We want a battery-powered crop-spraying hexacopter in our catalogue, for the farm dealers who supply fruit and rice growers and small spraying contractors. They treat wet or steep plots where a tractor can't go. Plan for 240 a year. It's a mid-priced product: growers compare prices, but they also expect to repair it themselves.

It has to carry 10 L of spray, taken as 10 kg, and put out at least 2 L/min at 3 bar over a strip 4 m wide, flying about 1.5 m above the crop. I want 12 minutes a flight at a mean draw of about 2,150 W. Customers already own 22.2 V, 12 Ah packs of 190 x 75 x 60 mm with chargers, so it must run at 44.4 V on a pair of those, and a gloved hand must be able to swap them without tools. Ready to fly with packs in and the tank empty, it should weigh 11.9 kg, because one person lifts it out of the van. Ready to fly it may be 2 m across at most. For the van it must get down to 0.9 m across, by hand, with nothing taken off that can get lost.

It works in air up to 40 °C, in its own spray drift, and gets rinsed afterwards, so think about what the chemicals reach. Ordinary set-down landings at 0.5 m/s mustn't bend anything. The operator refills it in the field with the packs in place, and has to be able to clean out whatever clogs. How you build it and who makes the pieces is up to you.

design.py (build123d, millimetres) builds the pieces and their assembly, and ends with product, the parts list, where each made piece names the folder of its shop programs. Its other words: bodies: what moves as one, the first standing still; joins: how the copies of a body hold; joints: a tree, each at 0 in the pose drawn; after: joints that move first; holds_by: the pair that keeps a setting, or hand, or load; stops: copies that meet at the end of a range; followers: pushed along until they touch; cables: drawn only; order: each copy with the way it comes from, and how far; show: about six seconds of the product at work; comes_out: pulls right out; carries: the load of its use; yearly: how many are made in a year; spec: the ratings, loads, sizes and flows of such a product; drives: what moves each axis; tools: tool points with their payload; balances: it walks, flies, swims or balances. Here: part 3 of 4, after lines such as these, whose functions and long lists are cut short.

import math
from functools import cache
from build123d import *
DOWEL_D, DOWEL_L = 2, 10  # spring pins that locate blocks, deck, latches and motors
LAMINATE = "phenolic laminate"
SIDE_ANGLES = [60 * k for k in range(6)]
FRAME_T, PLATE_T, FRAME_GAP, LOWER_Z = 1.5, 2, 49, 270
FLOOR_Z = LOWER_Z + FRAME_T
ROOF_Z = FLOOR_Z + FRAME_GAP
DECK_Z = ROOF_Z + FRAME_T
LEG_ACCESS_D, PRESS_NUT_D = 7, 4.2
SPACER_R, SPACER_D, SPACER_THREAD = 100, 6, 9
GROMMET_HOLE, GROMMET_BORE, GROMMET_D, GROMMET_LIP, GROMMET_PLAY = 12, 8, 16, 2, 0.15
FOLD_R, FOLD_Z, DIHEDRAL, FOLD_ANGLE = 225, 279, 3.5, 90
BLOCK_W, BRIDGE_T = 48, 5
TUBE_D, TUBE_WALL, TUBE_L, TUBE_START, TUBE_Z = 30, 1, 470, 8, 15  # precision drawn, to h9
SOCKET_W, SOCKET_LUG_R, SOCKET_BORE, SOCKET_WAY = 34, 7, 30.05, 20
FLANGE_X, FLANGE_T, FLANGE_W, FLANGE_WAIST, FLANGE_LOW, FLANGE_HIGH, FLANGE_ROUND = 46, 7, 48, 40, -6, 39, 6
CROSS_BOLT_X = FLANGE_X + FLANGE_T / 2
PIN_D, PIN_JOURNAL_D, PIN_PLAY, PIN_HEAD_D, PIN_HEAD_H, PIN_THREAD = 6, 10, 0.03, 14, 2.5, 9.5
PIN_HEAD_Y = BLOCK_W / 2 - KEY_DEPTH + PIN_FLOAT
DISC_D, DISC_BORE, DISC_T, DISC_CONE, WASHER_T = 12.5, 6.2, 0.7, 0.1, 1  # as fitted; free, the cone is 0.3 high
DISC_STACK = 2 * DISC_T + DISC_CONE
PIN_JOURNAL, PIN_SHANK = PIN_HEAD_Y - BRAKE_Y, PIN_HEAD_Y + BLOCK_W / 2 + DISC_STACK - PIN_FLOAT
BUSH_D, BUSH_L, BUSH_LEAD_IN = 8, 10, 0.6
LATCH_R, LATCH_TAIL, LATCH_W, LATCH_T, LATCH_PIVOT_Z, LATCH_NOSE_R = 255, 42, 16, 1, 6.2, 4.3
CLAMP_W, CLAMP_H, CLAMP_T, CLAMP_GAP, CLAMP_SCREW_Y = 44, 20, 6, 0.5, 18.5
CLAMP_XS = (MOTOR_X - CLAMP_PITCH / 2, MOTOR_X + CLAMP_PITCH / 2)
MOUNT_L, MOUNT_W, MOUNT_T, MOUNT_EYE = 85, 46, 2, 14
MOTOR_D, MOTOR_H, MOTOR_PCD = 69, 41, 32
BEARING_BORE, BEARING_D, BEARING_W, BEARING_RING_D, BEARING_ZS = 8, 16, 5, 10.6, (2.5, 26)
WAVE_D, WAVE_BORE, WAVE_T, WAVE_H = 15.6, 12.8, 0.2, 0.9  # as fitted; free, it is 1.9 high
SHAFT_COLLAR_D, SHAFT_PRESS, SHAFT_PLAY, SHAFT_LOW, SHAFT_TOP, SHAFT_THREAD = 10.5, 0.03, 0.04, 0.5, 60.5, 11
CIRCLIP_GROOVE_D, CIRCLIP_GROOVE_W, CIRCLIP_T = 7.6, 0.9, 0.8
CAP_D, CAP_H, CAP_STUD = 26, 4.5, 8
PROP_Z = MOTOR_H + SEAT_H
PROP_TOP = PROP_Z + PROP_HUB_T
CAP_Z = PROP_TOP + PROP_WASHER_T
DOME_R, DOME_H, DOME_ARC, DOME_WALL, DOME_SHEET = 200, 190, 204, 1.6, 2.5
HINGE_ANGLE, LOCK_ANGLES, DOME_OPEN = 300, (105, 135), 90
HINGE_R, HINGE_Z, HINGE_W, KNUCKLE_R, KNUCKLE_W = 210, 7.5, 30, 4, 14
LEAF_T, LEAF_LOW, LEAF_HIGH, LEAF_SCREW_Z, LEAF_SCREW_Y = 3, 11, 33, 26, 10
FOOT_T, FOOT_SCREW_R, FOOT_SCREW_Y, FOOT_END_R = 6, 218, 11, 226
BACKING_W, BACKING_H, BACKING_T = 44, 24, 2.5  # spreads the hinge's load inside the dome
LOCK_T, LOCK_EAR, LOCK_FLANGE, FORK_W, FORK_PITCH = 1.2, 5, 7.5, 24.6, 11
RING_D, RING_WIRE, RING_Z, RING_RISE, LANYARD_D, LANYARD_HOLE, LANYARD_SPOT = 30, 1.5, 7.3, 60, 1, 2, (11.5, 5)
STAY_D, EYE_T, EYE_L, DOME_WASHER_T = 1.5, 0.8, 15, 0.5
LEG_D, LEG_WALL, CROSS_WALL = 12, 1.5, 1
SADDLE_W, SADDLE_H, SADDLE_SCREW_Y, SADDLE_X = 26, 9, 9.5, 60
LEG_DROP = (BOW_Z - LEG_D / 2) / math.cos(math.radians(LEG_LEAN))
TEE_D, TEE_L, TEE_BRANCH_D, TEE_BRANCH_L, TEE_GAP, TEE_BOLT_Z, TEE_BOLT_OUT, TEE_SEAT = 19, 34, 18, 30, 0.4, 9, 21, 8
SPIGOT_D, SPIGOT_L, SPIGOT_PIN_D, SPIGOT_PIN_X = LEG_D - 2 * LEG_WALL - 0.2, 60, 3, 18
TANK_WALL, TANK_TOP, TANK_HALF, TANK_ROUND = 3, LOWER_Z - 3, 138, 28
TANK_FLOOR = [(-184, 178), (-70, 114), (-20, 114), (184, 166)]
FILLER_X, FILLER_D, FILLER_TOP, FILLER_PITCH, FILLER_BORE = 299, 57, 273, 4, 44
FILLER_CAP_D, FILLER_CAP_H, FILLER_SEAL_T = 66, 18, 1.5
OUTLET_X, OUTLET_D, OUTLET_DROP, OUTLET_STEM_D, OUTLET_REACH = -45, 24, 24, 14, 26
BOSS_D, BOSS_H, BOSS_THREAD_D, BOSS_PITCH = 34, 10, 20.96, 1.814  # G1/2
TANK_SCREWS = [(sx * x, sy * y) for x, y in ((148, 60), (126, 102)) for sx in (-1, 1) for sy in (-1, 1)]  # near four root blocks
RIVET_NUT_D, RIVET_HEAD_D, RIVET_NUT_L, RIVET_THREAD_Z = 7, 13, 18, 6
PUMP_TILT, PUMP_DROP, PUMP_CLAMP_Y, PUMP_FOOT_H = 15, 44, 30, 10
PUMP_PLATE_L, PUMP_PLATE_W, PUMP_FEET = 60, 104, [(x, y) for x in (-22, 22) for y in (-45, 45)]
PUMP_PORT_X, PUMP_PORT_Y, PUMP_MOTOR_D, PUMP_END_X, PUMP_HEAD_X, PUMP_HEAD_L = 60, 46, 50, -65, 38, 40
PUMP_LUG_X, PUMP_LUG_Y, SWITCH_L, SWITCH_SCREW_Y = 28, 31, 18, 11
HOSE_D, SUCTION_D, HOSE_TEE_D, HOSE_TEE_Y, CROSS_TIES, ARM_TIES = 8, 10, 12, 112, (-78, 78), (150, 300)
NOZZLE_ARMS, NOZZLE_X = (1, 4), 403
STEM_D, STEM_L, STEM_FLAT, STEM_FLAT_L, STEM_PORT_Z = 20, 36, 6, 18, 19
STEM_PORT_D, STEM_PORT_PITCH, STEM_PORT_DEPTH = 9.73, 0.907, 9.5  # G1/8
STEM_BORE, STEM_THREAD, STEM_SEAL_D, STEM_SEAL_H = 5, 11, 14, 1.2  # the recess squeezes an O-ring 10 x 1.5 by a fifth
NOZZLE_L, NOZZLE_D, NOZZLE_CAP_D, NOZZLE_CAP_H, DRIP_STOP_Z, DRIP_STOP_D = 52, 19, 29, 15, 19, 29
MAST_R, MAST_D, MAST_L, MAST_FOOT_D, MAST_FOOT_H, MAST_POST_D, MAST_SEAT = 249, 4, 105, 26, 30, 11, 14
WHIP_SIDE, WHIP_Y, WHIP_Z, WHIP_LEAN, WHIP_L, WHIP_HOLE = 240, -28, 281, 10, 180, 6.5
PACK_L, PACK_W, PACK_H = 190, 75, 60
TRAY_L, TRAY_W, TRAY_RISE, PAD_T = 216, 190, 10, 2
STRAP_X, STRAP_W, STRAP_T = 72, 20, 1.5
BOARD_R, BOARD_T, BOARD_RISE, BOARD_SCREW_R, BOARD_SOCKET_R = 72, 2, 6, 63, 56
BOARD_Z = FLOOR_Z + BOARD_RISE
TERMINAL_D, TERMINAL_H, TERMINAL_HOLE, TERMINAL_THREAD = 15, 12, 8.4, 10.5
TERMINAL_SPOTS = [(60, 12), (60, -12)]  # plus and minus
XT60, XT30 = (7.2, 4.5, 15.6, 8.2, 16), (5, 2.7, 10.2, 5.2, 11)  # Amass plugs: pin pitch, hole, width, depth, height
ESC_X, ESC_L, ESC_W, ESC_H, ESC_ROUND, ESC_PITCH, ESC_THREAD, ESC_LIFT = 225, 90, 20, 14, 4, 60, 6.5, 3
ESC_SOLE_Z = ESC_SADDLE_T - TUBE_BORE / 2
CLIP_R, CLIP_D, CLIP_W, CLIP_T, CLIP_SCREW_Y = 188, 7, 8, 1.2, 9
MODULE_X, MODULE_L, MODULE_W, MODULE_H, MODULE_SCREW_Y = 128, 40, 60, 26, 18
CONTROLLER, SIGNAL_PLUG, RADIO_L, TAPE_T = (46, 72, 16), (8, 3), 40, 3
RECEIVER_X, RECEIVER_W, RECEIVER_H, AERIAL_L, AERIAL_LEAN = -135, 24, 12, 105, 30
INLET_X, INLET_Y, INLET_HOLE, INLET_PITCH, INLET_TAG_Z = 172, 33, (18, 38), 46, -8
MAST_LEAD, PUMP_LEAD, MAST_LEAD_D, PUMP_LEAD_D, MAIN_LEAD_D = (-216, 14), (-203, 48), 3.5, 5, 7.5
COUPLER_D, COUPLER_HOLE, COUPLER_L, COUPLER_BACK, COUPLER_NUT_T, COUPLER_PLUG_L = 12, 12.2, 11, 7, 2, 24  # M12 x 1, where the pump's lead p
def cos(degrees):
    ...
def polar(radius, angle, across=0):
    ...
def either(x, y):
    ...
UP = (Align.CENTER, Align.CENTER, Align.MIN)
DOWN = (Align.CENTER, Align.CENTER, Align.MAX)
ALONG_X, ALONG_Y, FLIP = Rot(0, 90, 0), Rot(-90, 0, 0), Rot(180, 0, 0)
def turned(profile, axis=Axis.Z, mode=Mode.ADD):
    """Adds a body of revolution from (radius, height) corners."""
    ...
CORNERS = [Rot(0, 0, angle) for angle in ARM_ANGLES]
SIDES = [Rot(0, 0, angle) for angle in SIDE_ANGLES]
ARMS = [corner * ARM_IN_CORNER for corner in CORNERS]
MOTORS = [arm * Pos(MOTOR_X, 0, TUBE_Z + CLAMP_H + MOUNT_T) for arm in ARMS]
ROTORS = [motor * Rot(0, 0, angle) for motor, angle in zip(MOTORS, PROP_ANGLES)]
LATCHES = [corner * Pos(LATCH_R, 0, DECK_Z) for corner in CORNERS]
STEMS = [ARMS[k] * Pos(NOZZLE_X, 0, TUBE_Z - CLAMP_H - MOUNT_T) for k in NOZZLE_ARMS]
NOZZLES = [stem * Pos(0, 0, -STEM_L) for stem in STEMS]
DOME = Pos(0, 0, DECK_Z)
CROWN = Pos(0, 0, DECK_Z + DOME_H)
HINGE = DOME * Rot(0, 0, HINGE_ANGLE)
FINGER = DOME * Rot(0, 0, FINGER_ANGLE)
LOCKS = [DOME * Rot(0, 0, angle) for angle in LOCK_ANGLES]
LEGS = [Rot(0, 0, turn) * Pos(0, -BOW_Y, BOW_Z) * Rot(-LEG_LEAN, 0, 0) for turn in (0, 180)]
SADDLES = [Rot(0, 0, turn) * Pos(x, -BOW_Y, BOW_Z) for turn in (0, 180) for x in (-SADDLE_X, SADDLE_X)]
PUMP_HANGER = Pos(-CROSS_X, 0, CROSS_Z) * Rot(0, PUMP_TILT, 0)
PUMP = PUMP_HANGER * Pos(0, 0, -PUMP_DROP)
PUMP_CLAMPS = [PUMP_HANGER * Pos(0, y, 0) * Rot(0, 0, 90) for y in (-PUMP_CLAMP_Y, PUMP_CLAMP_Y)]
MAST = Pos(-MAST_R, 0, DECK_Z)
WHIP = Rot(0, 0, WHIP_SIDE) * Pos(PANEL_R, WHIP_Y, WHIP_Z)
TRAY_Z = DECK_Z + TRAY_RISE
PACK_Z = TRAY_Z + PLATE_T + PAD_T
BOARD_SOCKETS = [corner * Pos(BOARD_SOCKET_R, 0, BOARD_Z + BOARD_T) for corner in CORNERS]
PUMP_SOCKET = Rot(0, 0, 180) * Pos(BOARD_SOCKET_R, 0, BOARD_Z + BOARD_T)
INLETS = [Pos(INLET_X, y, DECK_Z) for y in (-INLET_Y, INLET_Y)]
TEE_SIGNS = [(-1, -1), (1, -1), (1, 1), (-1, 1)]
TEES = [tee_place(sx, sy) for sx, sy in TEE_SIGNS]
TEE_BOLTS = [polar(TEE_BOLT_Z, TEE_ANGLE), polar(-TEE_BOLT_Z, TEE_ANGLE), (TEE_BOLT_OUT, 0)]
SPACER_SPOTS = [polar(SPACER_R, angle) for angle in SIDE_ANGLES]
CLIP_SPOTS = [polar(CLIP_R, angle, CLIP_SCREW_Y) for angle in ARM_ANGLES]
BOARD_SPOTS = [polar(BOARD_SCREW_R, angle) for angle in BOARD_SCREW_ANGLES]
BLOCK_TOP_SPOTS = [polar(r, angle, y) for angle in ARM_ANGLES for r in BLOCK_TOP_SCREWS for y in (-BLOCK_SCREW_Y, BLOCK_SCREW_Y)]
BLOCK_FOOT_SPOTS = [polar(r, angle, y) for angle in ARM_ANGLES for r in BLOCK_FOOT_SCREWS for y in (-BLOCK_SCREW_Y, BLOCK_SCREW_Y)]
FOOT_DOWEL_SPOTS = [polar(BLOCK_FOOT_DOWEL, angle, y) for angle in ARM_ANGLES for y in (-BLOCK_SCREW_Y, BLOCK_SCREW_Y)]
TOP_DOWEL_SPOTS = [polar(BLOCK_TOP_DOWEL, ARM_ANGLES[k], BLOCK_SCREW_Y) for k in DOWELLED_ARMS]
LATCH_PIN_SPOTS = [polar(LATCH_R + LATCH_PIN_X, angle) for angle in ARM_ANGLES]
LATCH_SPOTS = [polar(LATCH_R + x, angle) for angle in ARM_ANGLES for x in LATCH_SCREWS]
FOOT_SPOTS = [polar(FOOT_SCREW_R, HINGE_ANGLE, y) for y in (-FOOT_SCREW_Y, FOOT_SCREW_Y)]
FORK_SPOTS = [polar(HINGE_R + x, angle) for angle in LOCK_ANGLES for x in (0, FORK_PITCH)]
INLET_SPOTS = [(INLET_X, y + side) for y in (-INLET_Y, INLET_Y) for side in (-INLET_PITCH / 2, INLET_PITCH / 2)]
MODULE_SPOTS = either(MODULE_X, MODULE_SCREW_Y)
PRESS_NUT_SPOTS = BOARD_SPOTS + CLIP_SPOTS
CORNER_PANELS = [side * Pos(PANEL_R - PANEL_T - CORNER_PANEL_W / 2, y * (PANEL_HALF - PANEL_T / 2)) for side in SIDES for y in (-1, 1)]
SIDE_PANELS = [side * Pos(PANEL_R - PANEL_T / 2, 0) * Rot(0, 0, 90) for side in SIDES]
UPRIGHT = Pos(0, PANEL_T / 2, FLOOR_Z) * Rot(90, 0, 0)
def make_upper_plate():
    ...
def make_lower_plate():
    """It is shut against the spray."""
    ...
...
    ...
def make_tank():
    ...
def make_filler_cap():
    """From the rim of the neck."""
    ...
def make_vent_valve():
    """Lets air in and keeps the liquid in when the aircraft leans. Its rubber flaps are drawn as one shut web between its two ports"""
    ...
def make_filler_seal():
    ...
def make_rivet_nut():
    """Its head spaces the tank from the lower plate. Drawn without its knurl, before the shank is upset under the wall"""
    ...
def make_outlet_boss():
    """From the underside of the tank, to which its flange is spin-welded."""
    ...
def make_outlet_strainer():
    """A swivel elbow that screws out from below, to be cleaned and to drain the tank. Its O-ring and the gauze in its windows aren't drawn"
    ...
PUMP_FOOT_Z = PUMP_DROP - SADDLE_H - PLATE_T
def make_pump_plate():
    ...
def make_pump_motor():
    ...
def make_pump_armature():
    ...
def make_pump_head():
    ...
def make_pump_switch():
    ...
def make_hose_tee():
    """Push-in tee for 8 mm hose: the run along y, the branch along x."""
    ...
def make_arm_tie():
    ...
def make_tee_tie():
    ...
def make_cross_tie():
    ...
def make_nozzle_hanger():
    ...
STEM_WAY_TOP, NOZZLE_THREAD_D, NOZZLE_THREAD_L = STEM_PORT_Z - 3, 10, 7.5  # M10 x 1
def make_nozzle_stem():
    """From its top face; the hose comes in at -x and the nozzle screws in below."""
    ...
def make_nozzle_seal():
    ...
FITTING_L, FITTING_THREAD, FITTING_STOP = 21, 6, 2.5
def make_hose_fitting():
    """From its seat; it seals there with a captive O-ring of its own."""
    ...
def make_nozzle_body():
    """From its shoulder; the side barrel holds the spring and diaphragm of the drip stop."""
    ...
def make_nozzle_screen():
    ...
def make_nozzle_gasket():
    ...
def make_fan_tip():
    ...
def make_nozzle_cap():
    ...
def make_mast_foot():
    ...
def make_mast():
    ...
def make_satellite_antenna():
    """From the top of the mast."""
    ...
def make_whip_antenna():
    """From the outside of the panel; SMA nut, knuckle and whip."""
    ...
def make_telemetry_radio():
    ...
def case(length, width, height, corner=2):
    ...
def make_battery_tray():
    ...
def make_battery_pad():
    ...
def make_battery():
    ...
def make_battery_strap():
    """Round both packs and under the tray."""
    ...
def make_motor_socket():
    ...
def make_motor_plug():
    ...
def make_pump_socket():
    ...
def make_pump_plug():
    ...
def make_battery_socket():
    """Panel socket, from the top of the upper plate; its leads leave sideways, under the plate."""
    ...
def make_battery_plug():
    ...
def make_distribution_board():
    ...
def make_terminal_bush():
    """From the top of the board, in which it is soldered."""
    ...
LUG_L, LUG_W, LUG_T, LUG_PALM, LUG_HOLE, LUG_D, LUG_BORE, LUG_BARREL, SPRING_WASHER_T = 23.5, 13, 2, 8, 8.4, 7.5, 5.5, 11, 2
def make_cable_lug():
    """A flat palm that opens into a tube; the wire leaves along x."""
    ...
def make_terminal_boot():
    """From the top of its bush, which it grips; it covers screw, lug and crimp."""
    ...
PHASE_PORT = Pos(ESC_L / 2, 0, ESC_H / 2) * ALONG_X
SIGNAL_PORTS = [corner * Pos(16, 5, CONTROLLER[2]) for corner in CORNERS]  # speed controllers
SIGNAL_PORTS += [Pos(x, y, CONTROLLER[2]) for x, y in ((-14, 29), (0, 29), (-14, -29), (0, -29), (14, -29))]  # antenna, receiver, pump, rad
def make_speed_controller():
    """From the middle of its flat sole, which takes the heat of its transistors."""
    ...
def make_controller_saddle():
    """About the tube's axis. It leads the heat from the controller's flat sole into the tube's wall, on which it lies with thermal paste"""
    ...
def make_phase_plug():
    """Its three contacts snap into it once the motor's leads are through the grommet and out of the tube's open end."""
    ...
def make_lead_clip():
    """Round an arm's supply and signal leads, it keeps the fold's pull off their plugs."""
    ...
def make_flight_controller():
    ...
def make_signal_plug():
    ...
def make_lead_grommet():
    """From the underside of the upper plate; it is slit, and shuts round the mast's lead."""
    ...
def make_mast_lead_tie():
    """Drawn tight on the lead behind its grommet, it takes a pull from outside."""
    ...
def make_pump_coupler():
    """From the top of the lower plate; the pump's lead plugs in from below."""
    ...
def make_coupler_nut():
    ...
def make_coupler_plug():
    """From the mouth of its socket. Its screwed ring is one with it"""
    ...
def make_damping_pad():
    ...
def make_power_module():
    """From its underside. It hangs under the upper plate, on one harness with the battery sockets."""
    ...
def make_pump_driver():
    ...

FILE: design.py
def make_receiver():
    """It stands on the deck, where its two dipoles look out through the plastic dome."""
    with BuildPart() as receiver:
        add(case(RECEIVER_W, RADIO_L, RECEIVER_H))
        with Locations(*[Pos(0, side * RADIO_L / 4, RECEIVER_H / 2) * Rot(-side * AERIAL_LEAN, 0, 0) for side in (-1, 1)]):
            Cylinder(3.5, 20, align=UP)
            Cylinder(2, AERIAL_L, align=UP)
    return receiver.part


# ---- Standard parts ----
HEADS = {"ISO4762": {3: (5.5, 3, 2.5), 4: (7, 4, 3)}, "ISO7380": {3: (5.7, 1.65, 2), 4: (7.6, 2.2, 2.5), 5: (9.5, 2.75, 3), 8: (14, 4.4, 5)}}
NUTS = {3: (5.5, 2.4, 4), 4: (7, 3.2, 5), 5: (8, 4.7, 6.2)}


def make_screw(standard, d, length):
    head, high, key = HEADS[standard][d]
    dome = [(head / 2, 0.2 * high), (0.42 * head, 0.65 * high), (0.27 * head, high)]
    top = [(head / 2, high - 0.25), (head / 2 - 0.25, high)] if standard == "ISO4762" else dome
    with BuildPart() as screw:
        turned([(0, -length), (0.4 * d, -length), (d / 2, 0.1 * d - length), (d / 2, 0), (head / 2, 0), *top, (0, high)])
        with BuildSketch(Plane.XY.offset(high)):
            RegularPolygon(key / 2, 6, major_radius=False)
        extrude(amount=-0.6 * high, mode=Mode.SUBTRACT)
    return screw.part


def make_propeller_screw():
    """ISO 10642 M3 x 25, from the top of its head."""
    with BuildPart() as screw:
        turned([(0, -25), (1.2, -25), (1.5, -24.7), (1.5, -1.86), (3.36, 0), (0, 0)])
        with BuildSketch():
            RegularPolygon(1, 6, major_radius=False)
        extrude(amount=-1.2, mode=Mode.SUBTRACT)
    return screw.part


def make_spring_pin(d, length):
    """ISO 8752, as it sits in its hole, from z = 0 down."""
    with BuildPart() as pin:
        Cylinder(d / 2, length, align=DOWN)
        chamfer(pin.edges().filter_by(GeomType.CIRCLE), 0.1 * d)
        Hole(0.3 * d)
        Box(0.12 * d, d, length, align=(Align.CENTER, Align.MAX, Align.MAX), mode=Mode.SUBTRACT)
    return pin.part


def make_nut(d):
    flats, body, high = NUTS[d]
    with BuildPart() as nut:
        with BuildSketch():
            RegularPolygon(flats / 2, 6, major_radius=False)
        extrude(amount=body)
        Cylinder(0.47 * flats, high, align=UP)
        Hole(d / 2)
    return nut.part


def make_press_nut():
    with BuildPart() as nut:
        Cylinder(3.15, 1.5, align=UP)
        Cylinder(PRESS_NUT_D / 2, 0.9, align=DOWN)
        Hole(1.5)
    return nut.part


def ring(outside, bore, high):
    with BuildPart() as sleeve:
        Cylinder(outside / 2, high, align=UP)
        Hole(bore / 2)
    return sleeve.part


def make_bearing_inner():
    return ring(BEARING_RING_D, BEARING_BORE, BEARING_W)


def make_bearing_outer():
    r = BEARING_RING_D / 2 + 0.05
    with BuildPart() as outer:
        turned([(r, 0.3), (6.8, 0.3), (6.8, 0), (BEARING_D / 2, 0), (BEARING_D / 2, BEARING_W), (6.8, BEARING_W), (6.8, BEARING_W - 0.3), (r, BEARING_W - 0.3)])
    return outer.part


def make_wave_washer():
    """Three waves, at their working height."""
    rise = (WAVE_H - WAVE_T) / 2
    rims = [Edge.make_spline([(*polar(d / 2, turn), rise + rise * cos(3 * turn)) for turn in range(0, 360, 10)], periodic=True) for d in (WAVE_BORE, WAVE_D)]
    with BuildPart() as washer:
        extrude(Face.make_surface_from_curves(*rims), amount=WAVE_T, dir=(0, 0, 1))
    return washer.part


def make_circlip():
    with BuildPart() as clip:
        add(ring(10.4, CIRCLIP_GROOVE_D, CIRCLIP_T))
        Box(BEARING_D, 1.5, 2, align=(Align.MIN, Align.CENTER, Align.CENTER), mode=Mode.SUBTRACT)
    return clip.part


def make_fold_washer():
    return ring(10, 5.3, WASHER_T)


def make_dome_washer():
    return ring(7, 3.2, DOME_WASHER_T)


def make_spring_washer():
    with BuildPart() as washer:
        add(ring(14.8, 8.4, SPRING_WASHER_T))
        Box(8, 0.4, 4, align=(Align.MIN, Align.CENTER, Align.CENTER), mode=Mode.SUBTRACT)
    return washer.part


def make_tray_sleeve():
    return ring(SPACER_D, 3.2, TRAY_RISE)


def make_board_sleeve():
    return ring(SPACER_D, 3.2, BOARD_RISE)


def at(spots, z, turn=Location()):
    return [Pos(x, y, z) * turn for x, y in spots]


def on(places, *offsets):
    return [place * offset for place in places for offset in offsets]


CLAMPS = on(ARMS, *[Pos(x, 0, TUBE_Z) for x in CLAMP_XS])
CLAMP_BOLTS = on(CLAMPS, *at(either(0, CLAMP_SCREW_Y), CLAMP_H + MOUNT_T))
CLAMP_NUTS = [arm * Pos(x, y, TUBE_Z - CLAMP_H - MOUNT_T * (k in NOZZLE_ARMS and x == CLAMP_XS[1])) * FLIP  # a nozzle's hanger lies under the outer clamp
              for k, arm in enumerate(ARMS) for x in CLAMP_XS for y in (-CLAMP_SCREW_Y, CLAMP_SCREW_Y)]
JAW_SPOTS = either(0, SADDLE_SCREW_Y)
LEG_BOLTS = on(SADDLES, *at(JAW_SPOTS, SADDLE_H + FRAME_T)) + on(PUMP_CLAMPS, *at(JAW_SPOTS, SADDLE_H))
LEG_NUTS = on(SADDLES, *at(JAW_SPOTS, -SADDLE_H, FLIP)) + on(PUMP_CLAMPS, *at(JAW_SPOTS, -SADDLE_H - PLATE_T, FLIP))
LUG_FACES = on(ARMS, *[Rot(turn, 0, 0) * Pos(0, 0, SOCKET_W / 2) for turn in (-90, 90)])
BRAKES = on(CORNERS, Pos(FOLD_R, BLOCK_W / 2, FOLD_Z) * ALONG_Y)
TEE_FACES = [tee * Pos(*spot) * (FLIP if sx * Plane(tee).z_dir.X < 0 else Location()) for tee, (sx, _) in zip(TEES, TEE_SIGNS) for spot in TEE_BOLTS]
TIPS = on(NOZZLES, Pos(0, 0, -NOZZLE_L))
PORTS = on(STEMS, Pos(-STEM_FLAT, 0, -STEM_PORT_Z) * Rot(0, -90, 0))
OUTLET = Pos(OUTLET_X, 0, TANK_FLOOR[1][1])
FILLER = Pos(FILLER_X, 0, FILLER_TOP)
HOSE_TEE = PUMP_HANGER * Pos((LEG_D + HOSE_TEE_D) / 2, HOSE_TEE_Y, 0) * Rot(0, 40, 0)
HINGE_AXIS = HINGE * Pos(HINGE_R, 0, HINGE_Z)
LOCK_SIDES = (1, -1)  # the rings face each other, and stand up clear of dome and deck
LOCK_PINS = [lock * Pos(HINGE_R, 0, HINGE_Z) * Rot(-90 * side, 0, -RING_RISE * side) * Pos(0, 0, FORK_W / 2) for lock, side in zip(LOCKS, LOCK_SIDES)]
LEAF_INSIDE = [DOME * place * FLIP * Pos(0, 0, DOME_WALL + BACKING_T) for place in DOME_SCREWS[:2]]
TONGUE_INSIDE = [DOME * place * FLIP * Pos(0, 0, DOME_WALL + 0.2) for place in DOME_SCREWS[2:6]]
FINGER_INSIDE = [DOME * place * FLIP * Pos(0, 0, DOME_WALL + 0.08) for place in DOME_SCREWS[6:]]
CROWN_EYE = CROWN * Pos(0, 0, -DOME_WALL - PLATE_T) * Rot(0, 0, HINGE_ANGLE) * FLIP
TRAY_EYE = Rot(0, 0, HINGE_ANGLE) * Pos(SPACER_R, 0, TRAY_Z + PLATE_T)
TRAY_SCREWS = [side * Pos(SPACER_R, 0, TRAY_Z + PLATE_T + EYE_T * (angle == HINGE_ANGLE)) for side, angle in zip(SIDES, SIDE_ANGLES)]
SPIGOTS = on(LEGS, *[Pos(0, 0, z) * ALONG_X for z in (0, -LEG_DROP)])
TUBES = [arm * Pos(0, 0, TUBE_Z) * Rot(90 - 90 * side, 0, 0) for arm, side in zip(ARMS, LEAD_SIDES)]
MIRRORED_ARM = LEAD_SIDES.index(1)
MAST_TOP = MAST * Pos(0, 0, MAST_FOOT_H - MAST_SEAT + MAST_L)
BOARD_TOP = BOARD_Z + BOARD_T
ESC_SADDLES = on(ARMS, Pos(ESC_X, 0, TUBE_Z))
ESCS = on(ESC_SADDLES, Pos(0, 0, ESC_SOLE_Z))
CONTROLLER_PLACE = Pos(0, 0, BOARD_TOP + TAPE_T)
TERMINALS = at(TERMINAL_SPOTS, BOARD_TOP + TERMINAL_H)
MODULE_Z = ROOF_Z - MODULE_H
COUPLER = Pos(*PUMP_LEAD, FLOOR_Z)

if __name__ == "__main__":
    side_panel = make_side_panel()
    corner_panel = make_corner_panel()
    spacer = make_plate_spacer()
    block = make_root_block()
    socket = make_arm_socket()
    tube = make_arm_tube()
    pin = make_fold_pin()
    washer = make_fold_washer()
    bush = make_fold_bush()
    brake_washer = make_brake_washer()
    disc_spring = make_disc_spring()
    liner = make_lead_liner()
    latch_base = make_latch_base()
    lever = make_latch_lever()
    bail = make_latch_bail()
    motor_clamp = make_motor_clamp()
    leg_clamp = make_leg_clamp()
    motor_plate = make_motor_plate()
    base = make_motor_base()
    stator = make_stator()
    magnets = make_magnet_ring()
    bell = make_motor_bell()
    shaft = make_motor_shaft()
    wave_washer = make_wave_washer()
    inner = make_bearing_inner()
    outer = make_bearing_outer()
    circlip = make_circlip()
    seat = make_propeller_seat()
    cap = make_propeller_cap()
    propeller_washer = make_propeller_washer()
    propeller_screw = make_propeller_screw()
    ccw = make_propeller_ccw()
    cw = make_propeller_cw()
    disc = make_crown_disc()
    fork = make_lock_fork()
    tongue = make_lock_tongue()
    dome_washer = make_dome_washer()
    lock_pin = make_lock_pin()
    lock_ball = make_lock_ball()
    bow = make_leg_bow()
    spigot = make_leg_spigot()
    cross = make_cross_tube()
    tee_right = make_tee_half_right()
    tee_left = make_tee_half_left()
    rivet_nut = make_rivet_nut()
    arm_grommet = make_arm_grommet()
    tube_cap = make_tube_cap()
    arm_tie = make_arm_tie()
    cross_tie = make_cross_tie()
    hanger = make_nozzle_hanger()
    stem = make_nozzle_stem()
    fitting = make_hose_fitting()
    nozzle_seal = make_nozzle_seal()
    nozzle = make_nozzle_body()
    screen = make_nozzle_screen()
    gasket = make_nozzle_gasket()
    tip = make_fan_tip()
    nozzle_cap = make_nozzle_cap()
    pack = make_battery()
    strap = make_battery_strap()
    tray_sleeve = make_tray_sleeve()
    board_sleeve = make_board_sleeve()
    motor_socket = make_motor_socket()
    motor_plug = make_motor_plug()
    battery_socket = make_battery_socket()
    battery_plug = make_battery_plug()
    terminal = make_terminal_bush()
    lug = make_cable_lug()
    boot = make_terminal_boot()
    spring_washer = make_spring_washer()
    esc = make_speed_controller()
    esc_saddle = make_controller_saddle()
    phase_plug = make_phase_plug()
    lead_clip = make_lead_clip()
    signal_plug = make_signal_plug()
    press_nut = make_press_nut()
    dowel = make_spring_pin(DOWEL_D, DOWEL_L)
    spigot_pin = make_spring_pin(SPIGOT_PIN_D, LEG_D)
    button = cache(lambda d, length: make_screw("ISO7380", d, length))
    cap_screw = cache(lambda d, length: make_screw("ISO4762", d, length))
    nut = cache(make_nut)

    assembly = Compound(children=[
        Pos(0, 0, LOWER_Z) * make_lower_plate(),  # Lower plate-1
        Pos(0, 0, ROOF_Z) * make_upper_plate(),  # Upper plate-1
        *[place * UPRIGHT * side_panel for place, angle in zip(SIDE_PANELS, SIDE_ANGLES) if angle != WHIP_SIDE],  # Side panel
        SIDE_PANELS[SIDE_ANGLES.index(WHIP_SIDE)] * UPRIGHT * make_antenna_panel(),  # Antenna panel-1
        *[place * UPRIGHT * corner_panel for place in CORNER_PANELS],  # Corner panel
        *[place * spacer for place in at(SPACER_SPOTS, FLOOR_Z)],  # Plate spacer
        *[place * block for place in on(CORNERS, Pos(FOLD_R, 0, FOLD_Z))],  # Root block
        *[place * button(3, 8) for place in at(BLOCK_FOOT_SPOTS + SPACER_SPOTS, LOWER_Z, FLIP)],  # Lower screw
        *[place * press_nut for place in at(PRESS_NUT_SPOTS, LOWER_Z, FLIP)],  # Press nut
        *[place * dowel for place in at(FOOT_DOWEL_SPOTS, LOWER_Z + DOWEL_L)],  # Block dowel
        *[place * dowel for place in at(TOP_DOWEL_SPOTS, DECK_Z)],  # Deck dowel
        *[place * button(3, 8) for place in at(BLOCK_TOP_SPOTS + INLET_SPOTS + MODULE_SPOTS, DECK_Z)],  # Upper screw
        *[place * latch_base for place in LATCHES],  # Latch base
        *[place * lever for place in LATCHES],  # Latch lever
        *[place * bail for place in LATCHES],  # Latch bail
        *[place * button(3, 8) for place in at(LATCH_SPOTS, DECK_Z + LATCH_T)],  # Latch screw
        *[place * dowel for place in at(LATCH_PIN_SPOTS, ROOF_Z - BRIDGE_T + DOWEL_L)],  # Latch pin
        *[place * pin for place in on(CORNERS, Pos(FOLD_R, -PIN_HEAD_Y, FOLD_Z) * ALONG_Y * FLIP)],  # Fold pin
        *[place * disc_spring for place in on(BRAKES, Location(), Pos(0, 0, DISC_T))],  # Disc spring
        *[place * washer for place in on(BRAKES, Pos(0, 0, DISC_STACK))],  # Fold washer
        *[place * nut(5) for place in on(BRAKES, Pos(0, 0, DISC_STACK + WASHER_T))],  # Fold nut
        *[place * socket for place in ARMS],  # Arm socket
        *[place * bush for place in on(LUG_FACES, Pos(0, 0, -BUSH_L) * Rot(0, 0, 90))],  # Fold bush
        *[place * brake_washer for place in LUG_FACES],  # Brake washer
        *[place * liner for place in on(ARMS, Pos(TUBE_START, 0, TUBE_Z) * ALONG_X)],  # Lead liner
        *[place * tube for k, place in enumerate(TUBES) if k != MIRRORED_ARM],  # Arm tube
        TUBES[MIRRORED_ARM] * make_mirrored_arm_tube(),  # Mirrored arm tube-1
        *[place * arm_grommet for place in on(TUBES, Pos(LEAD_HOLE_X, 0, 0))],  # Arm grommet
        *[place * tube_cap for place in on(TUBES, Pos(TUBE_START + TUBE_L, 0, 0) * ALONG_X)],  # Tube cap
        *[place * cap_screw(3, 45) for place in on(ARMS, Pos(CROSS_BOLT_X, FLANGE_WAIST / 2, TUBE_Z) * ALONG_Y)],  # Cross bolt
        *[place * nut(3) for place in on(ARMS, Pos(CROSS_BOLT_X, -FLANGE_WAIST / 2, TUBE_Z) * ALONG_Y * FLIP)],  # Cross nut
        *[place * motor_clamp for place in on(CLAMPS, Location(), FLIP)],  # Motor clamp
        *[place * dowel for place in on(CLAMPS, Pos(0, 0, CLAMP_H))],  # Jaw pin
        *[place * cap_screw(3, 50) for place in CLAMP_BOLTS],  # Clamp bolt
        *[place * nut(3) for place in CLAMP_NUTS],  # Clamp nut
        *[place * motor_plate for place in on(MOTORS, Pos(0, 0, -MOUNT_T))],  # Motor plate
        *[place * button(4, 8) for place in on(MOTORS, *at(MOTOR_SPOTS, -MOUNT_T, FLIP))],  # Motor screw
        *[motor * Rot(0, 0, 90 - 90 * side) * base for motor, side in zip(MOTORS, LEAD_SIDES)],  # Motor base
        *[place * stator for place in MOTORS],  # Stator
        *[place * outer for place in on(MOTORS, *[Pos(0, 0, z) for z in BEARING_ZS])],  # Bearing outer ring
        *[place * inner for place in on(MOTORS, *[Pos(0, 0, z) for z in BEARING_ZS])],  # Bearing inner ring
        *[place * wave_washer for place in on(MOTORS, Pos(0, 0, WAVE_Z))],  # Wave washer

        *[place * shaft for place in ROTORS],  # Motor shaft
        *[place * circlip for place in on(ROTORS, Pos(0, 0, GROOVE_Z))],  # Circlip
        *[place * bell for place in ROTORS],  # Motor bell
        *[place * magnets for place in ROTORS],  # Magnet ring
        *[place * seat for place in on(ROTORS[0::2], Pos(0, 0, MOTOR_H))],  # Silver seat
        *[place * seat for place in on(ROTORS[1::2], Pos(0, 0, MOTOR_H))],  # Black seat
        *[place * ccw for place in on(ROTORS[0::2], Pos(0, 0, PROP_Z))],  # Propeller CCW
        *[place * cw for place in on(ROTORS[1::2], Pos(0, 0, PROP_Z))],  # Propeller CW
        *[place * propeller_washer for place in on(ROTORS[0::2], Pos(0, 0, PROP_TOP))],  # Silver washer
        *[place * propeller_washer for place in on(ROTORS[1::2], Pos(0, 0, PROP_TOP))],  # Black washer
        *[place * propeller_screw for place in on(ROTORS, *at(PROP_SPOTS, CAP_Z))],  # Propeller screw
        *[place * cap for place in on(ROTORS[0::2], Pos(0, 0, CAP_Z))],  # Silver cap
        *[place * cap for place in on(ROTORS[1::2], Pos(0, 0, CAP_Z))],  # Black cap
        DOME * make_dome(),  # Dome-1
        *[place * disc for place in (CROWN, CROWN * Pos(0, 0, -DOME_WALL - PLATE_T))],  # Crown disc
        *[place * button(3, 12) for place in on([CROWN], *at(CROWN_SPOTS, PLATE_T))],  # Crown screw
        *[place * nut(3) for place in on([CROWN], *at(CROWN_SPOTS, -DOME_WALL - PLATE_T, FLIP))],  # Crown nut
        CROWN_EYE * make_crown_eye(),  # Crown eye-1
        CROWN_EYE * Pos(0, 0, EYE_T) * button(5, 16),  # Stay screw-1
        CROWN * Pos(0, 0, PLATE_T) * nut(5),  # Stay nut-1
        FINGER * make_finger_tab(),  # Finger tab-1
        DOME * make_dome_gasket(),  # Dome gasket-1
        HINGE * make_hinge_foot(),  # Hinge foot-1
        HINGE * make_hinge_leaf(),  # Hinge leaf-1
        HINGE * make_hinge_backing(),  # Hinge backing-1
        *[place * fork for place in on(LOCKS, Pos(HINGE_R, 0, 0))],  # Lock fork
        *[place * tongue for place in on(LOCKS, TONGUE)],  # Lock tongue
        *[place * button(3, 14) for place in at(FOOT_SPOTS, DECK_Z + FOOT_T)],  # Foot screw
        *[place * button(3, 8) for place in at(FORK_SPOTS, DECK_Z + LOCK_T)],  # Fork screw
        *[place * nut(3) for place in at(FOOT_SPOTS + FORK_SPOTS, ROOF_Z, FLIP)],  # Foot nut
        *[DOME * place * Pos(0, 0, LEAF_T + 0.05) * button(3, 14) for place in DOME_SCREWS[:2]],  # Leaf screw
        *[DOME * place * Pos(0, 0, LOCK_T) * button(3, 10) for place in DOME_SCREWS[2:6]],  # Tongue screw
        *[DOME * place * Pos(0, 0, LEAF_T + 0.05) * button(3, 12) for place in DOME_SCREWS[6:]],  # Tab screw
        *[place * dome_washer for place in TONGUE_INSIDE + FINGER_INSIDE],  # Dome washer
        *[place * nut(3) for place in LEAF_INSIDE + on(TONGUE_INSIDE + FINGER_INSIDE, Pos(0, 0, DOME_WASHER_T))],  # Leaf nut
        HINGE_AXIS * ALONG_Y * make_hinge_pin(),  # Hinge pin-1
        *[place * lock_pin for place in LOCK_PINS],  # Lock pin
        *[place * lock_ball for place in on(LOCK_PINS, BALL_IN_PIN)],  # Lock ball
        *[place * bow for place in on(LEGS, Location(), Rot(0, 0, 180))],  # Leg bow
        *[place * spigot for place in SPIGOTS],  # Leg spigot
        *[place * spigot_pin for place in on(SPIGOTS, *[Pos(0, LEG_D / 2, z) * ALONG_Y for z in (SPIGOT_PIN_X, -SPIGOT_PIN_X)])],  # Spigot pin
        *[place * cross for place in CROSSES],  # Cross tube
        *[place * tee_right for place in TEES],  # Tee half right
        *[place * tee_left for place in TEES],  # Tee half left
        *[place * button(3, 25) for place in on(TEE_FACES, Pos(0, 0, TEE_SEAT))],  # Tee bolt
        *[place * nut(3) for place in on(TEE_FACES, FLIP * Pos(0, 0, TEE_SEAT))],  # Tee nut
        *[place * leg_clamp for place in on(SADDLES + PUMP_CLAMPS, Location(), FLIP)],  # Leg clamp
        *[place * cap_screw(3, 25) for place in LEG_BOLTS],  # Leg bolt
        *[place * nut(3) for place in LEG_NUTS],  # Leg nut
        Location() * make_tank(),  # Tank-1
        FILLER * make_filler_cap(),  # Filler cap-1
        FILLER * make_filler_seal(),  # Filler seal-1
        FILLER * Pos(0, 0, FILLER_SEAL_T) * make_vent_valve(),  # Vent valve-1
        *[place * rivet_nut for place in at(TANK_SCREWS, TANK_TOP)],  # Rivet nut
        *[place * button(5, 16) for place in at(TANK_SCREWS, FLOOR_Z)],  # Tank screw
        OUTLET * make_outlet_boss(),  # Outlet boss-1
        OUTLET * make_outlet_strainer(),  # Outlet strainer-1
        PUMP * Pos(0, 0, PUMP_FOOT_Z) * make_pump_plate(),  # Pump plate-1
        PUMP * make_pump_motor(),  # Pump motor-1
        PUMP * make_pump_armature(),  # Pump armature-1
        PUMP * make_pump_head(),  # Pump head-1
        PUMP * make_pump_switch(),  # Pump switch-1
        *[PUMP * Pos(PUMP_LUG_X, y, 0) * ALONG_X * FLIP * button(3, 16) for y in (-PUMP_LUG_Y, PUMP_LUG_Y)],  # Head screw
        *[PUMP * Pos(PUMP_HEAD_X + PUMP_HEAD_L + SWITCH_L, y, 0) * ALONG_X * button(3, 25) for y in (-SWITCH_SCREW_Y, SWITCH_SCREW_Y)],  # Switch screw
        *[place * button(4, 20) for place in on([PUMP], *at(PUMP_FEET, PUMP_FOOT_Z + PLATE_T))],  # Pump bolt
        *[place * nut(4) for place in on([PUMP], *at(PUMP_FEET, PUMP_FOOT_Z - PUMP_FOOT_H, FLIP))],  # Pump nut
        HOSE_TEE * make_hose_tee(),  # Hose tee-1
        PUMP_HANGER * Pos(0, HOSE_TEE_Y - HOSE_TEE_D, 0) * ALONG_Y * make_tee_tie(),  # Tee tie-1
        *[PUMP_HANGER * Pos(0, y, 0) * ALONG_Y * cross_tie for y in CROSS_TIES],  # Cross tie
        *[ARMS[k] * Pos(x, 0, TUBE_Z) * ALONG_X * arm_tie for k in NOZZLE_ARMS for x in ARM_TIES],  # Arm tie
        *[place * hanger for place in STEMS],  # Nozzle hanger
        *[place * stem for place in STEMS],  # Nozzle stem
        *[place * button(5, 10) for place in on(STEMS, Pos(0, 0, MOUNT_T))],  # Stem screw
        *[place * fitting for place in PORTS],  # Hose fitting
        *[place * nozzle_seal for place in on(NOZZLES, Pos(0, 0, STEM_SEAL_H / 2))],  # Nozzle seal
        *[place * nozzle for place in NOZZLES],  # Nozzle body
        *[place * screen for place in TIPS],  # Nozzle screen
        *[place * gasket for place in on(TIPS, Pos(0, 0, -3.2))],  # Nozzle gasket
        *[place * tip for place in on(TIPS, Pos(0, 0, -3))],  # Fan tip
        *[place * nozzle_cap for place in TIPS],  # Nozzle cap
        MAST * make_mast_foot(),  # Mast foot-1
        MAST * Pos(0, 0, -FRAME_T) * FLIP * button(4, 8),  # Mast screw-1
        MAST_TOP * Pos(0, 0, -MAST_L) * make_mast(),  # Mast-1
        MAST_TOP * make_satellite_antenna(),  # Satellite antenna-1
        WHIP * make_telemetry_radio(),  # Telemetry radio-1
        WHIP * Rot(WHIP_LEAN, 0, 0) * make_whip_antenna(),  # Whip antenna-1
        Pos(*MAST_LEAD, ROOF_Z) * make_lead_grommet(),  # Lead grommet-1
        Pos(*MAST_LEAD, ROOF_Z - GROMMET_LIP) * FLIP * Rot(0, 0, 90) * make_mast_lead_tie(),  # Mast lead tie-1
        COUPLER * make_pump_coupler(),  # Pump coupler-1
        COUPLER * Pos(0, 0, -FRAME_T) * FLIP * make_coupler_nut(),  # Coupler nut-1
        COUPLER * Pos(0, 0, -COUPLER_L) * Rot(0, 180, 0) * make_coupler_plug(),  # Coupler plug-1
        Pos(0, 0, TRAY_Z) * make_battery_tray(),  # Battery tray-1
        *[place * tray_sleeve for place in at(SPACER_SPOTS, DECK_Z)],  # Tray sleeve
        TRAY_EYE * make_tray_eye(),  # Tray eye-1
        *[place * button(3, 20) for place in TRAY_SCREWS],  # Tray screw
        Pos(0, 0, PACK_Z - PAD_T) * make_battery_pad(),  # Battery pad-1
        *[place * pack for place in at(either(0, PACK_W / 2), PACK_Z)],  # Battery
        *[Pos(x, 0, TRAY_Z) * strap for x in (-STRAP_X, STRAP_X)],  # Battery strap
        *[place * battery_socket for place in INLETS],  # Battery socket
        *[place * battery_plug for place in on(INLETS, Pos(0, 0, 4))],  # Battery plug
        Pos(0, 0, BOARD_Z) * make_distribution_board(),  # Distribution board-1
        *[place * board_sleeve for place in at(BOARD_SPOTS, FLOOR_Z)],  # Board sleeve
        *[place * button(3, 12) for place in at(BOARD_SPOTS, BOARD_TOP)],  # Board screw
        *[place * terminal for place in at(TERMINAL_SPOTS, BOARD_TOP)],  # Terminal bush
        *[place * lug for place in TERMINALS],  # Cable lug
        *[place * spring_washer for place in on(TERMINALS, Pos(0, 0, LUG_T))],  # Spring washer
        *[place * button(8, 12) for place in on(TERMINALS, Pos(0, 0, LUG_T + SPRING_WASHER_T))],  # Lug screw
        *[place * boot for place in TERMINALS],  # Terminal boot
        *[place * motor_socket for place in BOARD_SOCKETS],  # Motor socket
        *[place * motor_plug for place in on(BOARD_SOCKETS, Pos(0, 0, XT60[4]))],  # Motor plug
        PUMP_SOCKET * make_pump_socket(),  # Pump socket-1
        PUMP_SOCKET * Pos(0, 0, XT30[4]) * make_pump_plug(),  # Pump plug-1
        *[place * esc for place in ESCS],  # Speed controller
        *[place * esc_saddle for place in ESC_SADDLES],  # Controller saddle
        *[place * button(3, 8) for place in on(ESC_SADDLES, *at(ESC_SPOTS, -TUBE_D / 2, FLIP))],  # Controller screw
        *[place * phase_plug for place in on(ESCS, PHASE_PORT)],  # Phase plug
        *[place * lead_clip for place in on(CORNERS, Pos(CLIP_R, 0, FLOOR_Z))],  # Lead clip
        *[place * button(3, 6) for place in at(CLIP_SPOTS, FLOOR_Z + 2 * CLIP_T)],  # Clip screw
        Pos(0, 0, BOARD_TOP) * make_damping_pad(),  # Damping pad-1
        CONTROLLER_PLACE * make_flight_controller(),  # Flight controller-1
        *[place * signal_plug for place in on([CONTROLLER_PLACE], *SIGNAL_PORTS)],  # Signal plug
        Pos(MODULE_X, 0, MODULE_Z) * make_power_module(),  # Power module-1
        Pos(-MODULE_X, 0, FLOOR_Z) * make_pump_driver(),  # Pump driver-1
        Pos(RECEIVER_X, 0, DECK_Z) * make_receiver(),  # Receiver-1
    ])


# ---- The product ----
def every(name, count, first=1):
    return [f"{name}-{n}" for n in range(first, first + count)]


def share(name, k, count=1):
    """The copies of a piece that belong to unit k."""
    return every(name, count, k * count + 1)


def spot(place, x=0, y=0, z=0):
    return [round(v, 3) for v in (place * Pos(x, y, z)).position]


def way(place, x=0, y=0, z=0):
    return [round(v, 5) for v in ((place * Pos(x, y, z)).position - place.position).normalized()]


def made(name, material, finish, **more):
    return {name: {"folder": name.lower().replace(" ", "_"), "material": material, "finish": finish, **more}}


def bought(name, sold_as, finish=None, grams=None, material=None, **more):
    return {name: {key: value for key, value in dict(bought=sold_as, finish=finish, grams=grams, material=material, **more).items() if value is not None}}


def thread(d, start, end, male=False, pitch=None, **more):
    return {"male": male, "d": d, "pitch": pitch or {3: 0.5, 4: 0.7, 5: 0.8, 8: 1.25}[d], "from": list(start), "to": list(end), **more}


def put(copies, source=(0, 0, 1), travel=30, **more):
    return {"put": [copies] if isinstance(copies, str) else copies, "from": list(source), "travel": travel, **more}


def group(name, *steps):
    return {"group": name, "steps": list(steps)}


ABOVE, BELOW, WORLD = (0, 0, 1), (0, 0, -1), Location()
ALUMINIUM, STAINLESS, CARBON, GOLD, BLACK = "aluminium 6061-T6", "stainless steel 303", "#151517 plastic", "#c9952c anodised aluminium", "#131313 anodised aluminium"
HARD_ALUMINIUM, STAINLESS_SHEET = "aluminium 7075-T6", "stainless steel 304"
NYLON, YELLOW_PLUG, WHITE, HOSE = "#1a1a1a plastic", "#e9b400 plastic", "#eeeeea plastic", "#e6e9e4 plastic"
MOTOR_KIT = "frameless outrunner motor 6215, 24 slots, 28 poles, 170 KV, 44.4 V, 45 A peak"
LATCH_UNIT = "toggle latch 60 x 26, wire bail, slotted base with lever stop, stainless steel, 500 N"
PUMP_UNIT = "DC motor 12 V 60 W with eccentric, for a diaphragm pump"
NOZZLE_UNIT = "anti-drip nozzle M10x1, opens at 0.7 bar, screw cap, screen, 110-03 fan tip"
PIN_UNIT = "detent pin 5 x 25 with 30 mm pull ring and sprung ball, stainless, 15 N to draw"
CAP_UNIT = "screw cap S60x4 with seal and two-way vent valve, opens inward at 3 mbar, outward at 20 mbar"
COUPLER_UNIT = "keyed panel socket M12 x 1 with nut, 2 poles, 10 A, IP67"
SPRING_PIN = "slotted spring pin ISO 8752 2 x 10, heavy duty, stainless"
CAP_THREAD = thread(5, (0, 0, -CAP_STUD), (0, 0, -1.6), True)

PIECES = {
    **made("Lower plate", ALUMINIUM, BLACK), **made("Upper plate", ALUMINIUM, BLACK), **made("Side panel", LAMINATE, CARBON),
    **made("Antenna panel", LAMINATE, CARBON),
    **made("Corner panel", LAMINATE, CARBON), **made("Plate spacer", ALUMINIUM, "aluminium"), **made("Root block", ALUMINIUM, GOLD),
    **made("Arm socket", ALUMINIUM, GOLD),
    **made("Fold pin", STAINLESS, "stainless steel", threads=[thread(5, (0, 0, -PIN_SHANK - PIN_THREAD), (0, 0, -PIN_SHANK - 1), True)]),
    **made("Arm tube", ALUMINIUM, BLACK), **made("Mirrored arm tube", ALUMINIUM, BLACK), **made("Controller saddle", ALUMINIUM, "aluminium"),
    **made("Motor clamp", ALUMINIUM, GOLD), **made("Motor plate", ALUMINIUM, BLACK),
    **made("Motor base", ALUMINIUM, BLACK), **made("Motor bell", ALUMINIUM, BLACK),
    **made("Motor shaft", STAINLESS, "stainless steel", threads=[thread(5, (0, 0, SHAFT_TOP - SHAFT_THREAD), (0, 0, SHAFT_TOP))]),
    **made("Silver seat", ALUMINIUM, "aluminium", folder="propeller_seat"), **made("Black seat", ALUMINIUM, BLACK, folder="propeller_seat"),
    **made("Silver washer", ALUMINIUM, "aluminium", folder="propeller_washer"), **made("Black washer", ALUMINIUM, BLACK, folder="propeller_washer"),
    **made("Silver cap", HARD_ALUMINIUM, "aluminium", folder="propeller_cap", threads=[CAP_THREAD]),
    **made("Black cap", HARD_ALUMINIUM, BLACK, folder="propeller_cap", threads=[CAP_THREAD]),
    **made("Dome", "ASA", "#dcd81e plastic"), **made("Crown disc", LAMINATE, CARBON), **made("Finger tab", "PA12", NYLON),
    **made("Hinge foot", "PA12", NYLON), **made("Hinge leaf", "PA12", NYLON), **made("Hinge backing", "PA12", NYLON),
    **made("Lock fork", STAINLESS_SHEET, "stainless steel"), **made("Lock tongue", STAINLESS_SHEET, "stainless steel"),
    **made("Leg bow", ALUMINIUM, "aluminium"), **made("Cross tube", ALUMINIUM, "aluminium"),
    **made("Leg spigot", HARD_ALUMINIUM, "aluminium"),
    **made("Tee half right", "PA12", NYLON), **made("Tee half left", "PA12", NYLON), **made("Leg clamp", ALUMINIUM, BLACK),
    **made("Tank", "HDPE", "#e4e4e8 plastic"),
    **made("Pump plate", LAMINATE, CARBON), **made("Nozzle hanger", ALUMINIUM, BLACK), **made("Nozzle stem", ALUMINIUM, BLACK),
    **made("Mast foot", ALUMINIUM, BLACK), **made("Mast", LAMINATE, CARBON),
    **made("Battery tray", LAMINATE, CARBON), **made("Battery pad", "foam", "black foam"), **made("Distribution board", "FR4", "#181818 plastic"),
    **bought("Stator", MOTOR_KIT, "copper", 215, "electrical steel and copper"), **bought("Magnet ring", MOTOR_KIT, "#131313 paint", 75, "steel and neodymium"),
    **bought("Bearing outer ring", "BEARING 688"), **bought("Bearing inner ring", "BEARING 688"),  # 688-2RS, with rubber seals
    **bought("Circlip", "shaft circlip DIN 471 8 x 0.8, groove 7.6 x 0.9", "blackened spring steel", 0.24, "spring steel", flexible=True),
    **bought("Propeller CCW", "carbon propeller 22.4 x 6.6 inch, anticlockwise", "#1d1d1f plastic", 55, "carbon composite"),
    **bought("Propeller CW", "carbon propeller 22.4 x 6.6 inch, clockwise", "#1d1d1f plastic", 55, "carbon composite"),
    **bought("Latch base", LATCH_UNIT, "stainless steel", 5.4, "stainless steel 304"),
    **bought("Latch lever", LATCH_UNIT, "stainless steel", 8.6, "stainless steel 304"),
    **bought("Latch bail", LATCH_UNIT, "stainless steel", 3.2, "stainless steel 304"),
    **bought("Fold bush", "wrapped composite bush 6 x 8 x 10", "tin-plated steel", 1.65, "mild steel strip with sintered bronze and PTFE lining"),
    **bought("Brake washer", "friction washer 6.2 x 14 x 0.8", "#3a2a22 plastic", 0.14, "vulcanised fibre"),
    **bought("Disc spring", "disc spring DIN 2093 A, 12.5 x 6.2 x 0.7, 660 N, stainless", "stainless steel", 0.51, "stainless spring steel 301"),
    **bought("Wave washer", "wave spring washer for bearing 688, 15.6 x 12.8 x 0.2, 20 N", "bright steel", 0.098, "spring steel", flexible=True),
    **bought("Lead liner", "nylon flanged bush 18 x 20 x 15", NYLON, 1.3, "PA6"),
    **bought("Lead clip", "nylon P-clip 7 mm, 8 wide, M3", NYLON, 0.5, "PA6"),
    **{name: entry for place in ("Block dowel", "Deck dowel", "Latch pin", "Jaw pin")
       for name, entry in bought(place, SPRING_PIN, "stainless steel", 0.15, "stainless spring steel 301").items()},
    **bought("Spigot pin", "slotted spring pin ISO 8752 3 x 12, heavy duty, stainless", "stainless steel", 0.39, "stainless spring steel 301"),
    **bought("Hinge pin", "centre-grooved pin ISO 8742 4 x 30, stainless", "stainless steel", 2.9, STAINLESS),
    **bought("Tube cap", "push-on rubber cap for a 30 mm tube, 38 deep", "black rubber", 6.5, "rubber"),
    **bought("Dome gasket", "self-adhesive hollow sponge seal, EPDM, 5 x 4, 1.3 m", "black rubber", 8, "rubber", flexible=True),
    **bought("Lock pin", PIN_UNIT, "stainless steel", 7.5, STAINLESS_SHEET), **bought("Lock ball", PIN_UNIT, "stainless steel", 0.03, "stainless steel 420"),
    **bought("Tray eye", "crimp eye M3 for 1.5 mm wire rope", "stainless steel", 0.7, STAINLESS_SHEET),
    **bought("Crown eye", "crimp eye M5 for 1.5 mm wire rope", "stainless steel", 0.8, STAINLESS_SHEET),
    **bought("Filler cap", CAP_UNIT, "#1670d8 plastic", 16, "PP"),
    **bought("Filler seal", CAP_UNIT, "black rubber", 1.7, "rubber FKM"), **bought("Vent valve", CAP_UNIT, NYLON, 0.3, "PP"),
    **bought("Rivet nut", "sealed closed-end rivet nut M5, knurled, spacer head 13 x 3 with seal, sheet 2-4.5, stainless", "stainless steel", 5.7,
             "stainless steel 304", threads=[thread(5, (0, 0, -RIVET_THREAD_Z), (0, 0, 2 - RIVET_NUT_L))]),
    **bought("Outlet boss", "spin-weld tank boss G1/2 for a 24 mm hole", WHITE, 4, "HDPE",
             threads=[thread(BOSS_THREAD_D, (0, 0, -BOSS_H), (0, 0, TANK_WALL), pitch=BOSS_PITCH)]),
    **bought("Outlet strainer", "swivel elbow G1/2 with O-ring and 50 mesh (0.3 mm) strainer, push-in port for 10 mm hose", NYLON, 9, "PP",
             threads=[thread(BOSS_THREAD_D, (0, 0, -BOSS_H), (0, 0, 0), True, BOSS_PITCH)]),
    **bought("Pump motor", PUMP_UNIT, NYLON, 230, "steel"), **bought("Pump armature", PUMP_UNIT, "copper", 110, "steel and copper"),
    **bought("Pump head", "diaphragm pump head 5 L/min, 5 bar, FKM valves, push-in ports for 10 and 8 mm hose", WHITE, 60, "PP", threads=[
        *[thread(3, (PUMP_HEAD_X, y, 0), (PUMP_HEAD_X + 9, y, 0)) for y in (-PUMP_LUG_Y, PUMP_LUG_Y)],
        *[thread(3, (PUMP_HEAD_X + PUMP_HEAD_L, y, 0), (PUMP_HEAD_X + PUMP_HEAD_L - 9, y, 0)) for y in (-SWITCH_SCREW_Y, SWITCH_SCREW_Y)]]),
    **bought("Pump switch", "pressure cut-out 5 bar, 12 V 10 A", NYLON, 15, "PA6"),
    **bought("Hose tee", "push-in tee for 8 mm hose, 10 bar", WHITE, 6, "acetal (POM)"),
    **bought("Hose fitting", "push-in fitting G1/8, 8 mm tube, straight, with O-ring, 10 bar", "#f0582a plastic", 4, "acetal (POM)",
             threads=[thread(STEM_PORT_D, (0, 0, -FITTING_THREAD), (0, 0, 0), True, STEM_PORT_PITCH)]),
    **bought("Nozzle seal", "ORING 10x1.5", "black rubber", material="rubber FKM"),
    **bought("Cross tie", "cable tie 3.6 x 140, nylon, 180 N", WHITE, 0.5, "pa66", flexible=True),
    **bought("Arm tie", "cable tie 3.6 x 200, nylon, 180 N", NYLON, 0.7, "pa66", flexible=True),

    **bought("Tee tie", "cable tie 3.6 x 140, nylon, 180 N", WHITE, 0.5, "pa66", flexible=True),
    **bought("Nozzle body", NOZZLE_UNIT, NYLON, 24, "PP",
             threads=[thread(NOZZLE_THREAD_D, (0, 0, 0), (0, 0, NOZZLE_THREAD_L), True, 1),
                      thread(NOZZLE_D, (0, 0, -NOZZLE_L), (0, 0, 10 - NOZZLE_L), True, 3)]),
    **bought("Nozzle screen", NOZZLE_UNIT, "stainless steel", 1, "stainless steel 304"),
    **bought("Nozzle gasket", NOZZLE_UNIT, "black rubber", 0.6, "rubber FKM"),
    **bought("Fan tip", NOZZLE_UNIT, "#1670d8 plastic", 1, "acetal (POM)"),
    **bought("Nozzle cap", NOZZLE_UNIT, "#0fa06a plastic", 7, "acetal (POM)", threads=[thread(NOZZLE_D, (0, 0, -2), (0, 0, 8), pitch=3)]),
    **bought("Satellite antenna", "GNSS antenna with compass, 5 V 0.3 W", NYLON, 32, "ABS"),
    **bought("Telemetry radio", "telemetry radio 915 MHz, 5 V 1 W, SMA", "aluminium", 28, "aluminium",
             threads=[thread(6.35, (1, 0, 0), (7, 0, 0), True, 0.706)]),
    **bought("Whip antenna", "whip antenna 915 MHz with knuckle, SMA", NYLON, 22, "brass in a TPE sleeve",
             threads=[thread(6.35, (0, 0, 0), (8, 0, 0), pitch=0.706)]),
    **bought("Lead grommet", "slit rubber grommet for a 12 mm hole, 12 x 3.5, 1.5 mm panel", "black rubber", 1.1, "rubber", flexible=True),
    **bought("Arm grommet", "rubber grommet for a 12 mm hole, 12 x 8, 1 mm panel", "black rubber", 0.85, "rubber", flexible=True),
    **bought("Mast lead tie", "cable tie 2.5 x 100, nylon, 80 N", NYLON, 0.2, "pa66", flexible=True),
    **bought("Pump coupler", COUPLER_UNIT, "nickel", 6, "brass and PA6", threads=[thread(COUPLER_D, (0, 0, 0), (0, 0, -COUPLER_L), True, 1)]),
    **bought("Coupler nut", COUPLER_UNIT, "nickel", 1, "brass", threads=[thread(COUPLER_D, (0, 0, 0), (0, 0, COUPLER_NUT_T), pitch=1)]),
    **bought("Coupler plug", "keyed cable plug M12 x 1 with cord grip for a 5 mm lead, 2 poles, 10 A, IP67", NYLON, 8, "brass and PA6",
             threads=[thread(COUPLER_D, (0, 0, -6), (0, 0, 0), pitch=1)]),
    **bought("Tray sleeve", "aluminium round spacer M3 x 10, plain, outside 6", "aluminium", 0.55, "aluminium"),
    **bought("Board sleeve", "nylon round spacer M3 x 6, plain, outside 6", WHITE, 0.14, "PA6"),
    **bought("Battery", "lithium polymer battery pack 6S 22.2 V 12000 mAh 25C, with balance lead, protection and thermistor", "#2c3440 plastic", 1600,
             "lithium cells"),
    **bought("Battery strap", "hook-and-loop battery strap 20 x 500", "black fabric", 9, "fabric", flexible=True),
    **bought("Battery socket", "panel socket, two 10 mm contacts, 180 A, 300 A peak", NYLON, 32, "brass and PA6",
             threads=[thread(3, (0, y, -FRAME_T), (0, y, -FRAME_T - 6)) for y in (-INLET_PITCH / 2, INLET_PITCH / 2)]),
    **bought("Battery plug", "anti-spark plug, two 10 mm contacts, 180 A, 300 A peak", NYLON, 28, "brass and PA6"),
    **bought("Motor socket", "XT60 board socket, 60 A", YELLOW_PLUG, 3.5, "brass and PA6"), **bought("Motor plug", "XT60 plug, 60 A", YELLOW_PLUG, 3.5, "PA6"),
    **bought("Pump socket", "XT30 board socket, 15 A", YELLOW_PLUG, 1, "brass and PA6"), **bought("Pump plug", "XT30 plug, 15 A", YELLOW_PLUG, 1, "PA6"),
    **bought("Cable lug", "bare ring terminal 16 mm2, M8", "tin", 4.5, "copper"),
    **bought("Terminal bush", "solder-in terminal bush M8, 15 x 12, 350 A", "tin", 15, "brass",
             threads=[thread(8, (0, 0, TERMINAL_H), (0, 0, TERMINAL_H - TERMINAL_THREAD))]),
    **bought("Terminal boot", "insulating boot for an M8 ring terminal", "black rubber", 2.4, "silicone"),
    **bought("Spring washer", "spring lock washer M8, DIN 127 B, 8.1 x 14.8 x 2", "zinc steel", 1.8, "zinc steel"),
    **bought("Phase plug", "keyed motor plug, three 3.5 mm contacts, 60 A", YELLOW_PLUG, 4, "brass and PA6"),
    **bought("Signal plug", "keyed signal plug, up to 6 pins", WHITE, 0.4, "PA6"),
    **bought("Press nut", "CLINCH M3", "stainless steel"),
    **bought("Speed controller", "slim brushless speed controller 60 A, 6-12S, potted, with flat heat sink sole and keyed phase socket", BLACK, 52, "aluminium",
             threads=[thread(3, (x, y, 0), (x, y, ESC_THREAD)) for x, y in ESC_SPOTS]),
    **bought("Flight controller", "spraying flight controller with gyros, accelerometers and barometer, 5 V 3 W", "#8a8d92 anodised aluminium", 62,
             "aluminium"),
    **bought("Damping pad", "self-adhesive damping foam 66 x 40 x 3", "black foam", 1, "foam"),
    **bought("Power module", "power module 12S, 300 A current sensor, fused 5 V 3 A output", NYLON, 65, "ABS",
             threads=[thread(3, (0, y, MODULE_H), (0, y, MODULE_H - 8)) for y in (-MODULE_SCREW_Y, MODULE_SCREW_Y)]),
    **bought("Pump driver", "pump driver 12S to 12 V 8 A, current-limited, pulse-width input", BLACK, 30, "aluminium"),
    **bought("Receiver", "radio receiver 2.4 GHz with two dipole aerials, S.BUS, 5 V", NYLON, 18, "ABS"),
}
# Nuts are self-locking, with two pitches of thread or more beyond them; screws in tapped metal go in with medium threadlocker, those of the lugs on spring washers
FASTENERS = {
    "ISO7380 M3x6": ["Clip screw"], "ISO7380 M3x8": ["Lower screw", "Upper screw", "Latch screw", "Fork screw", "Controller screw"],
    "ISO7380 M3x10": ["Tongue screw"], "ISO7380 M3x12": ["Board screw", "Crown screw", "Tab screw"], "ISO7380 M3x14": ["Foot screw", "Leaf screw"],
    "ISO7380 M3x16": ["Head screw"], "ISO7380 M3x20": ["Tray screw"], "ISO7380 M3x25": ["Tee bolt", "Switch screw"],
    "ISO7380 M4x8": ["Motor screw", "Mast screw"], "ISO7380 M4x20": ["Pump bolt"], "ISO7380 M5x10": ["Stem screw"],
    "ISO7380 M5x16": ["Tank screw", "Stay screw"], "ISO7380 M8x12": ["Lug screw"], "ISO10642 M3x25": ["Propeller screw"],
    "ISO4762 M3x25": ["Leg bolt"], "ISO4762 M3x45": ["Cross bolt"], "ISO4762 M3x50": ["Clamp bolt"],
    "ISO10511 M3": ["Cross nut", "Clamp nut", "Crown nut", "Foot nut", "Leaf nut", "Tee nut", "Leg nut"],
    "ISO10511 M4": ["Pump nut"], "ISO7040 M5": ["Fold nut", "Stay nut"], "ISO7089 M3": ["Dome washer"], "ISO7089 M5": ["Fold washer"],
}
PIECES |= {name: {"bought": size, "finish": "blackened steel" if name == "Clamp bolt" else "stainless steel"} for size, names in FASTENERS.items() for name in names}
NOZZLE_PIECES = ["Nozzle body", "Nozzle screen", "Nozzle gasket", "Fan tip", "Nozzle cap"]
TUBE_NAMES = [f"Arm tube-{k + (k < MIRRORED_ARM)}" if k != MIRRORED_ARM else "Mirrored arm tube-1" for k in range(6)]


def handed(k):
    """Seat, propeller, washer and cap: silver on the rotors that turn anticlockwise."""
    names = (("Silver seat", "Propeller CCW", "Silver washer", "Silver cap"), ("Black seat", "Propeller CW", "Black washer", "Black cap"))[k % 2]
    return [f"{name}-{k // 2 + 1}" for name in names]


def shares(k, counts):
    return [copy for name, count in counts.items() for copy in share(name, k, count)]
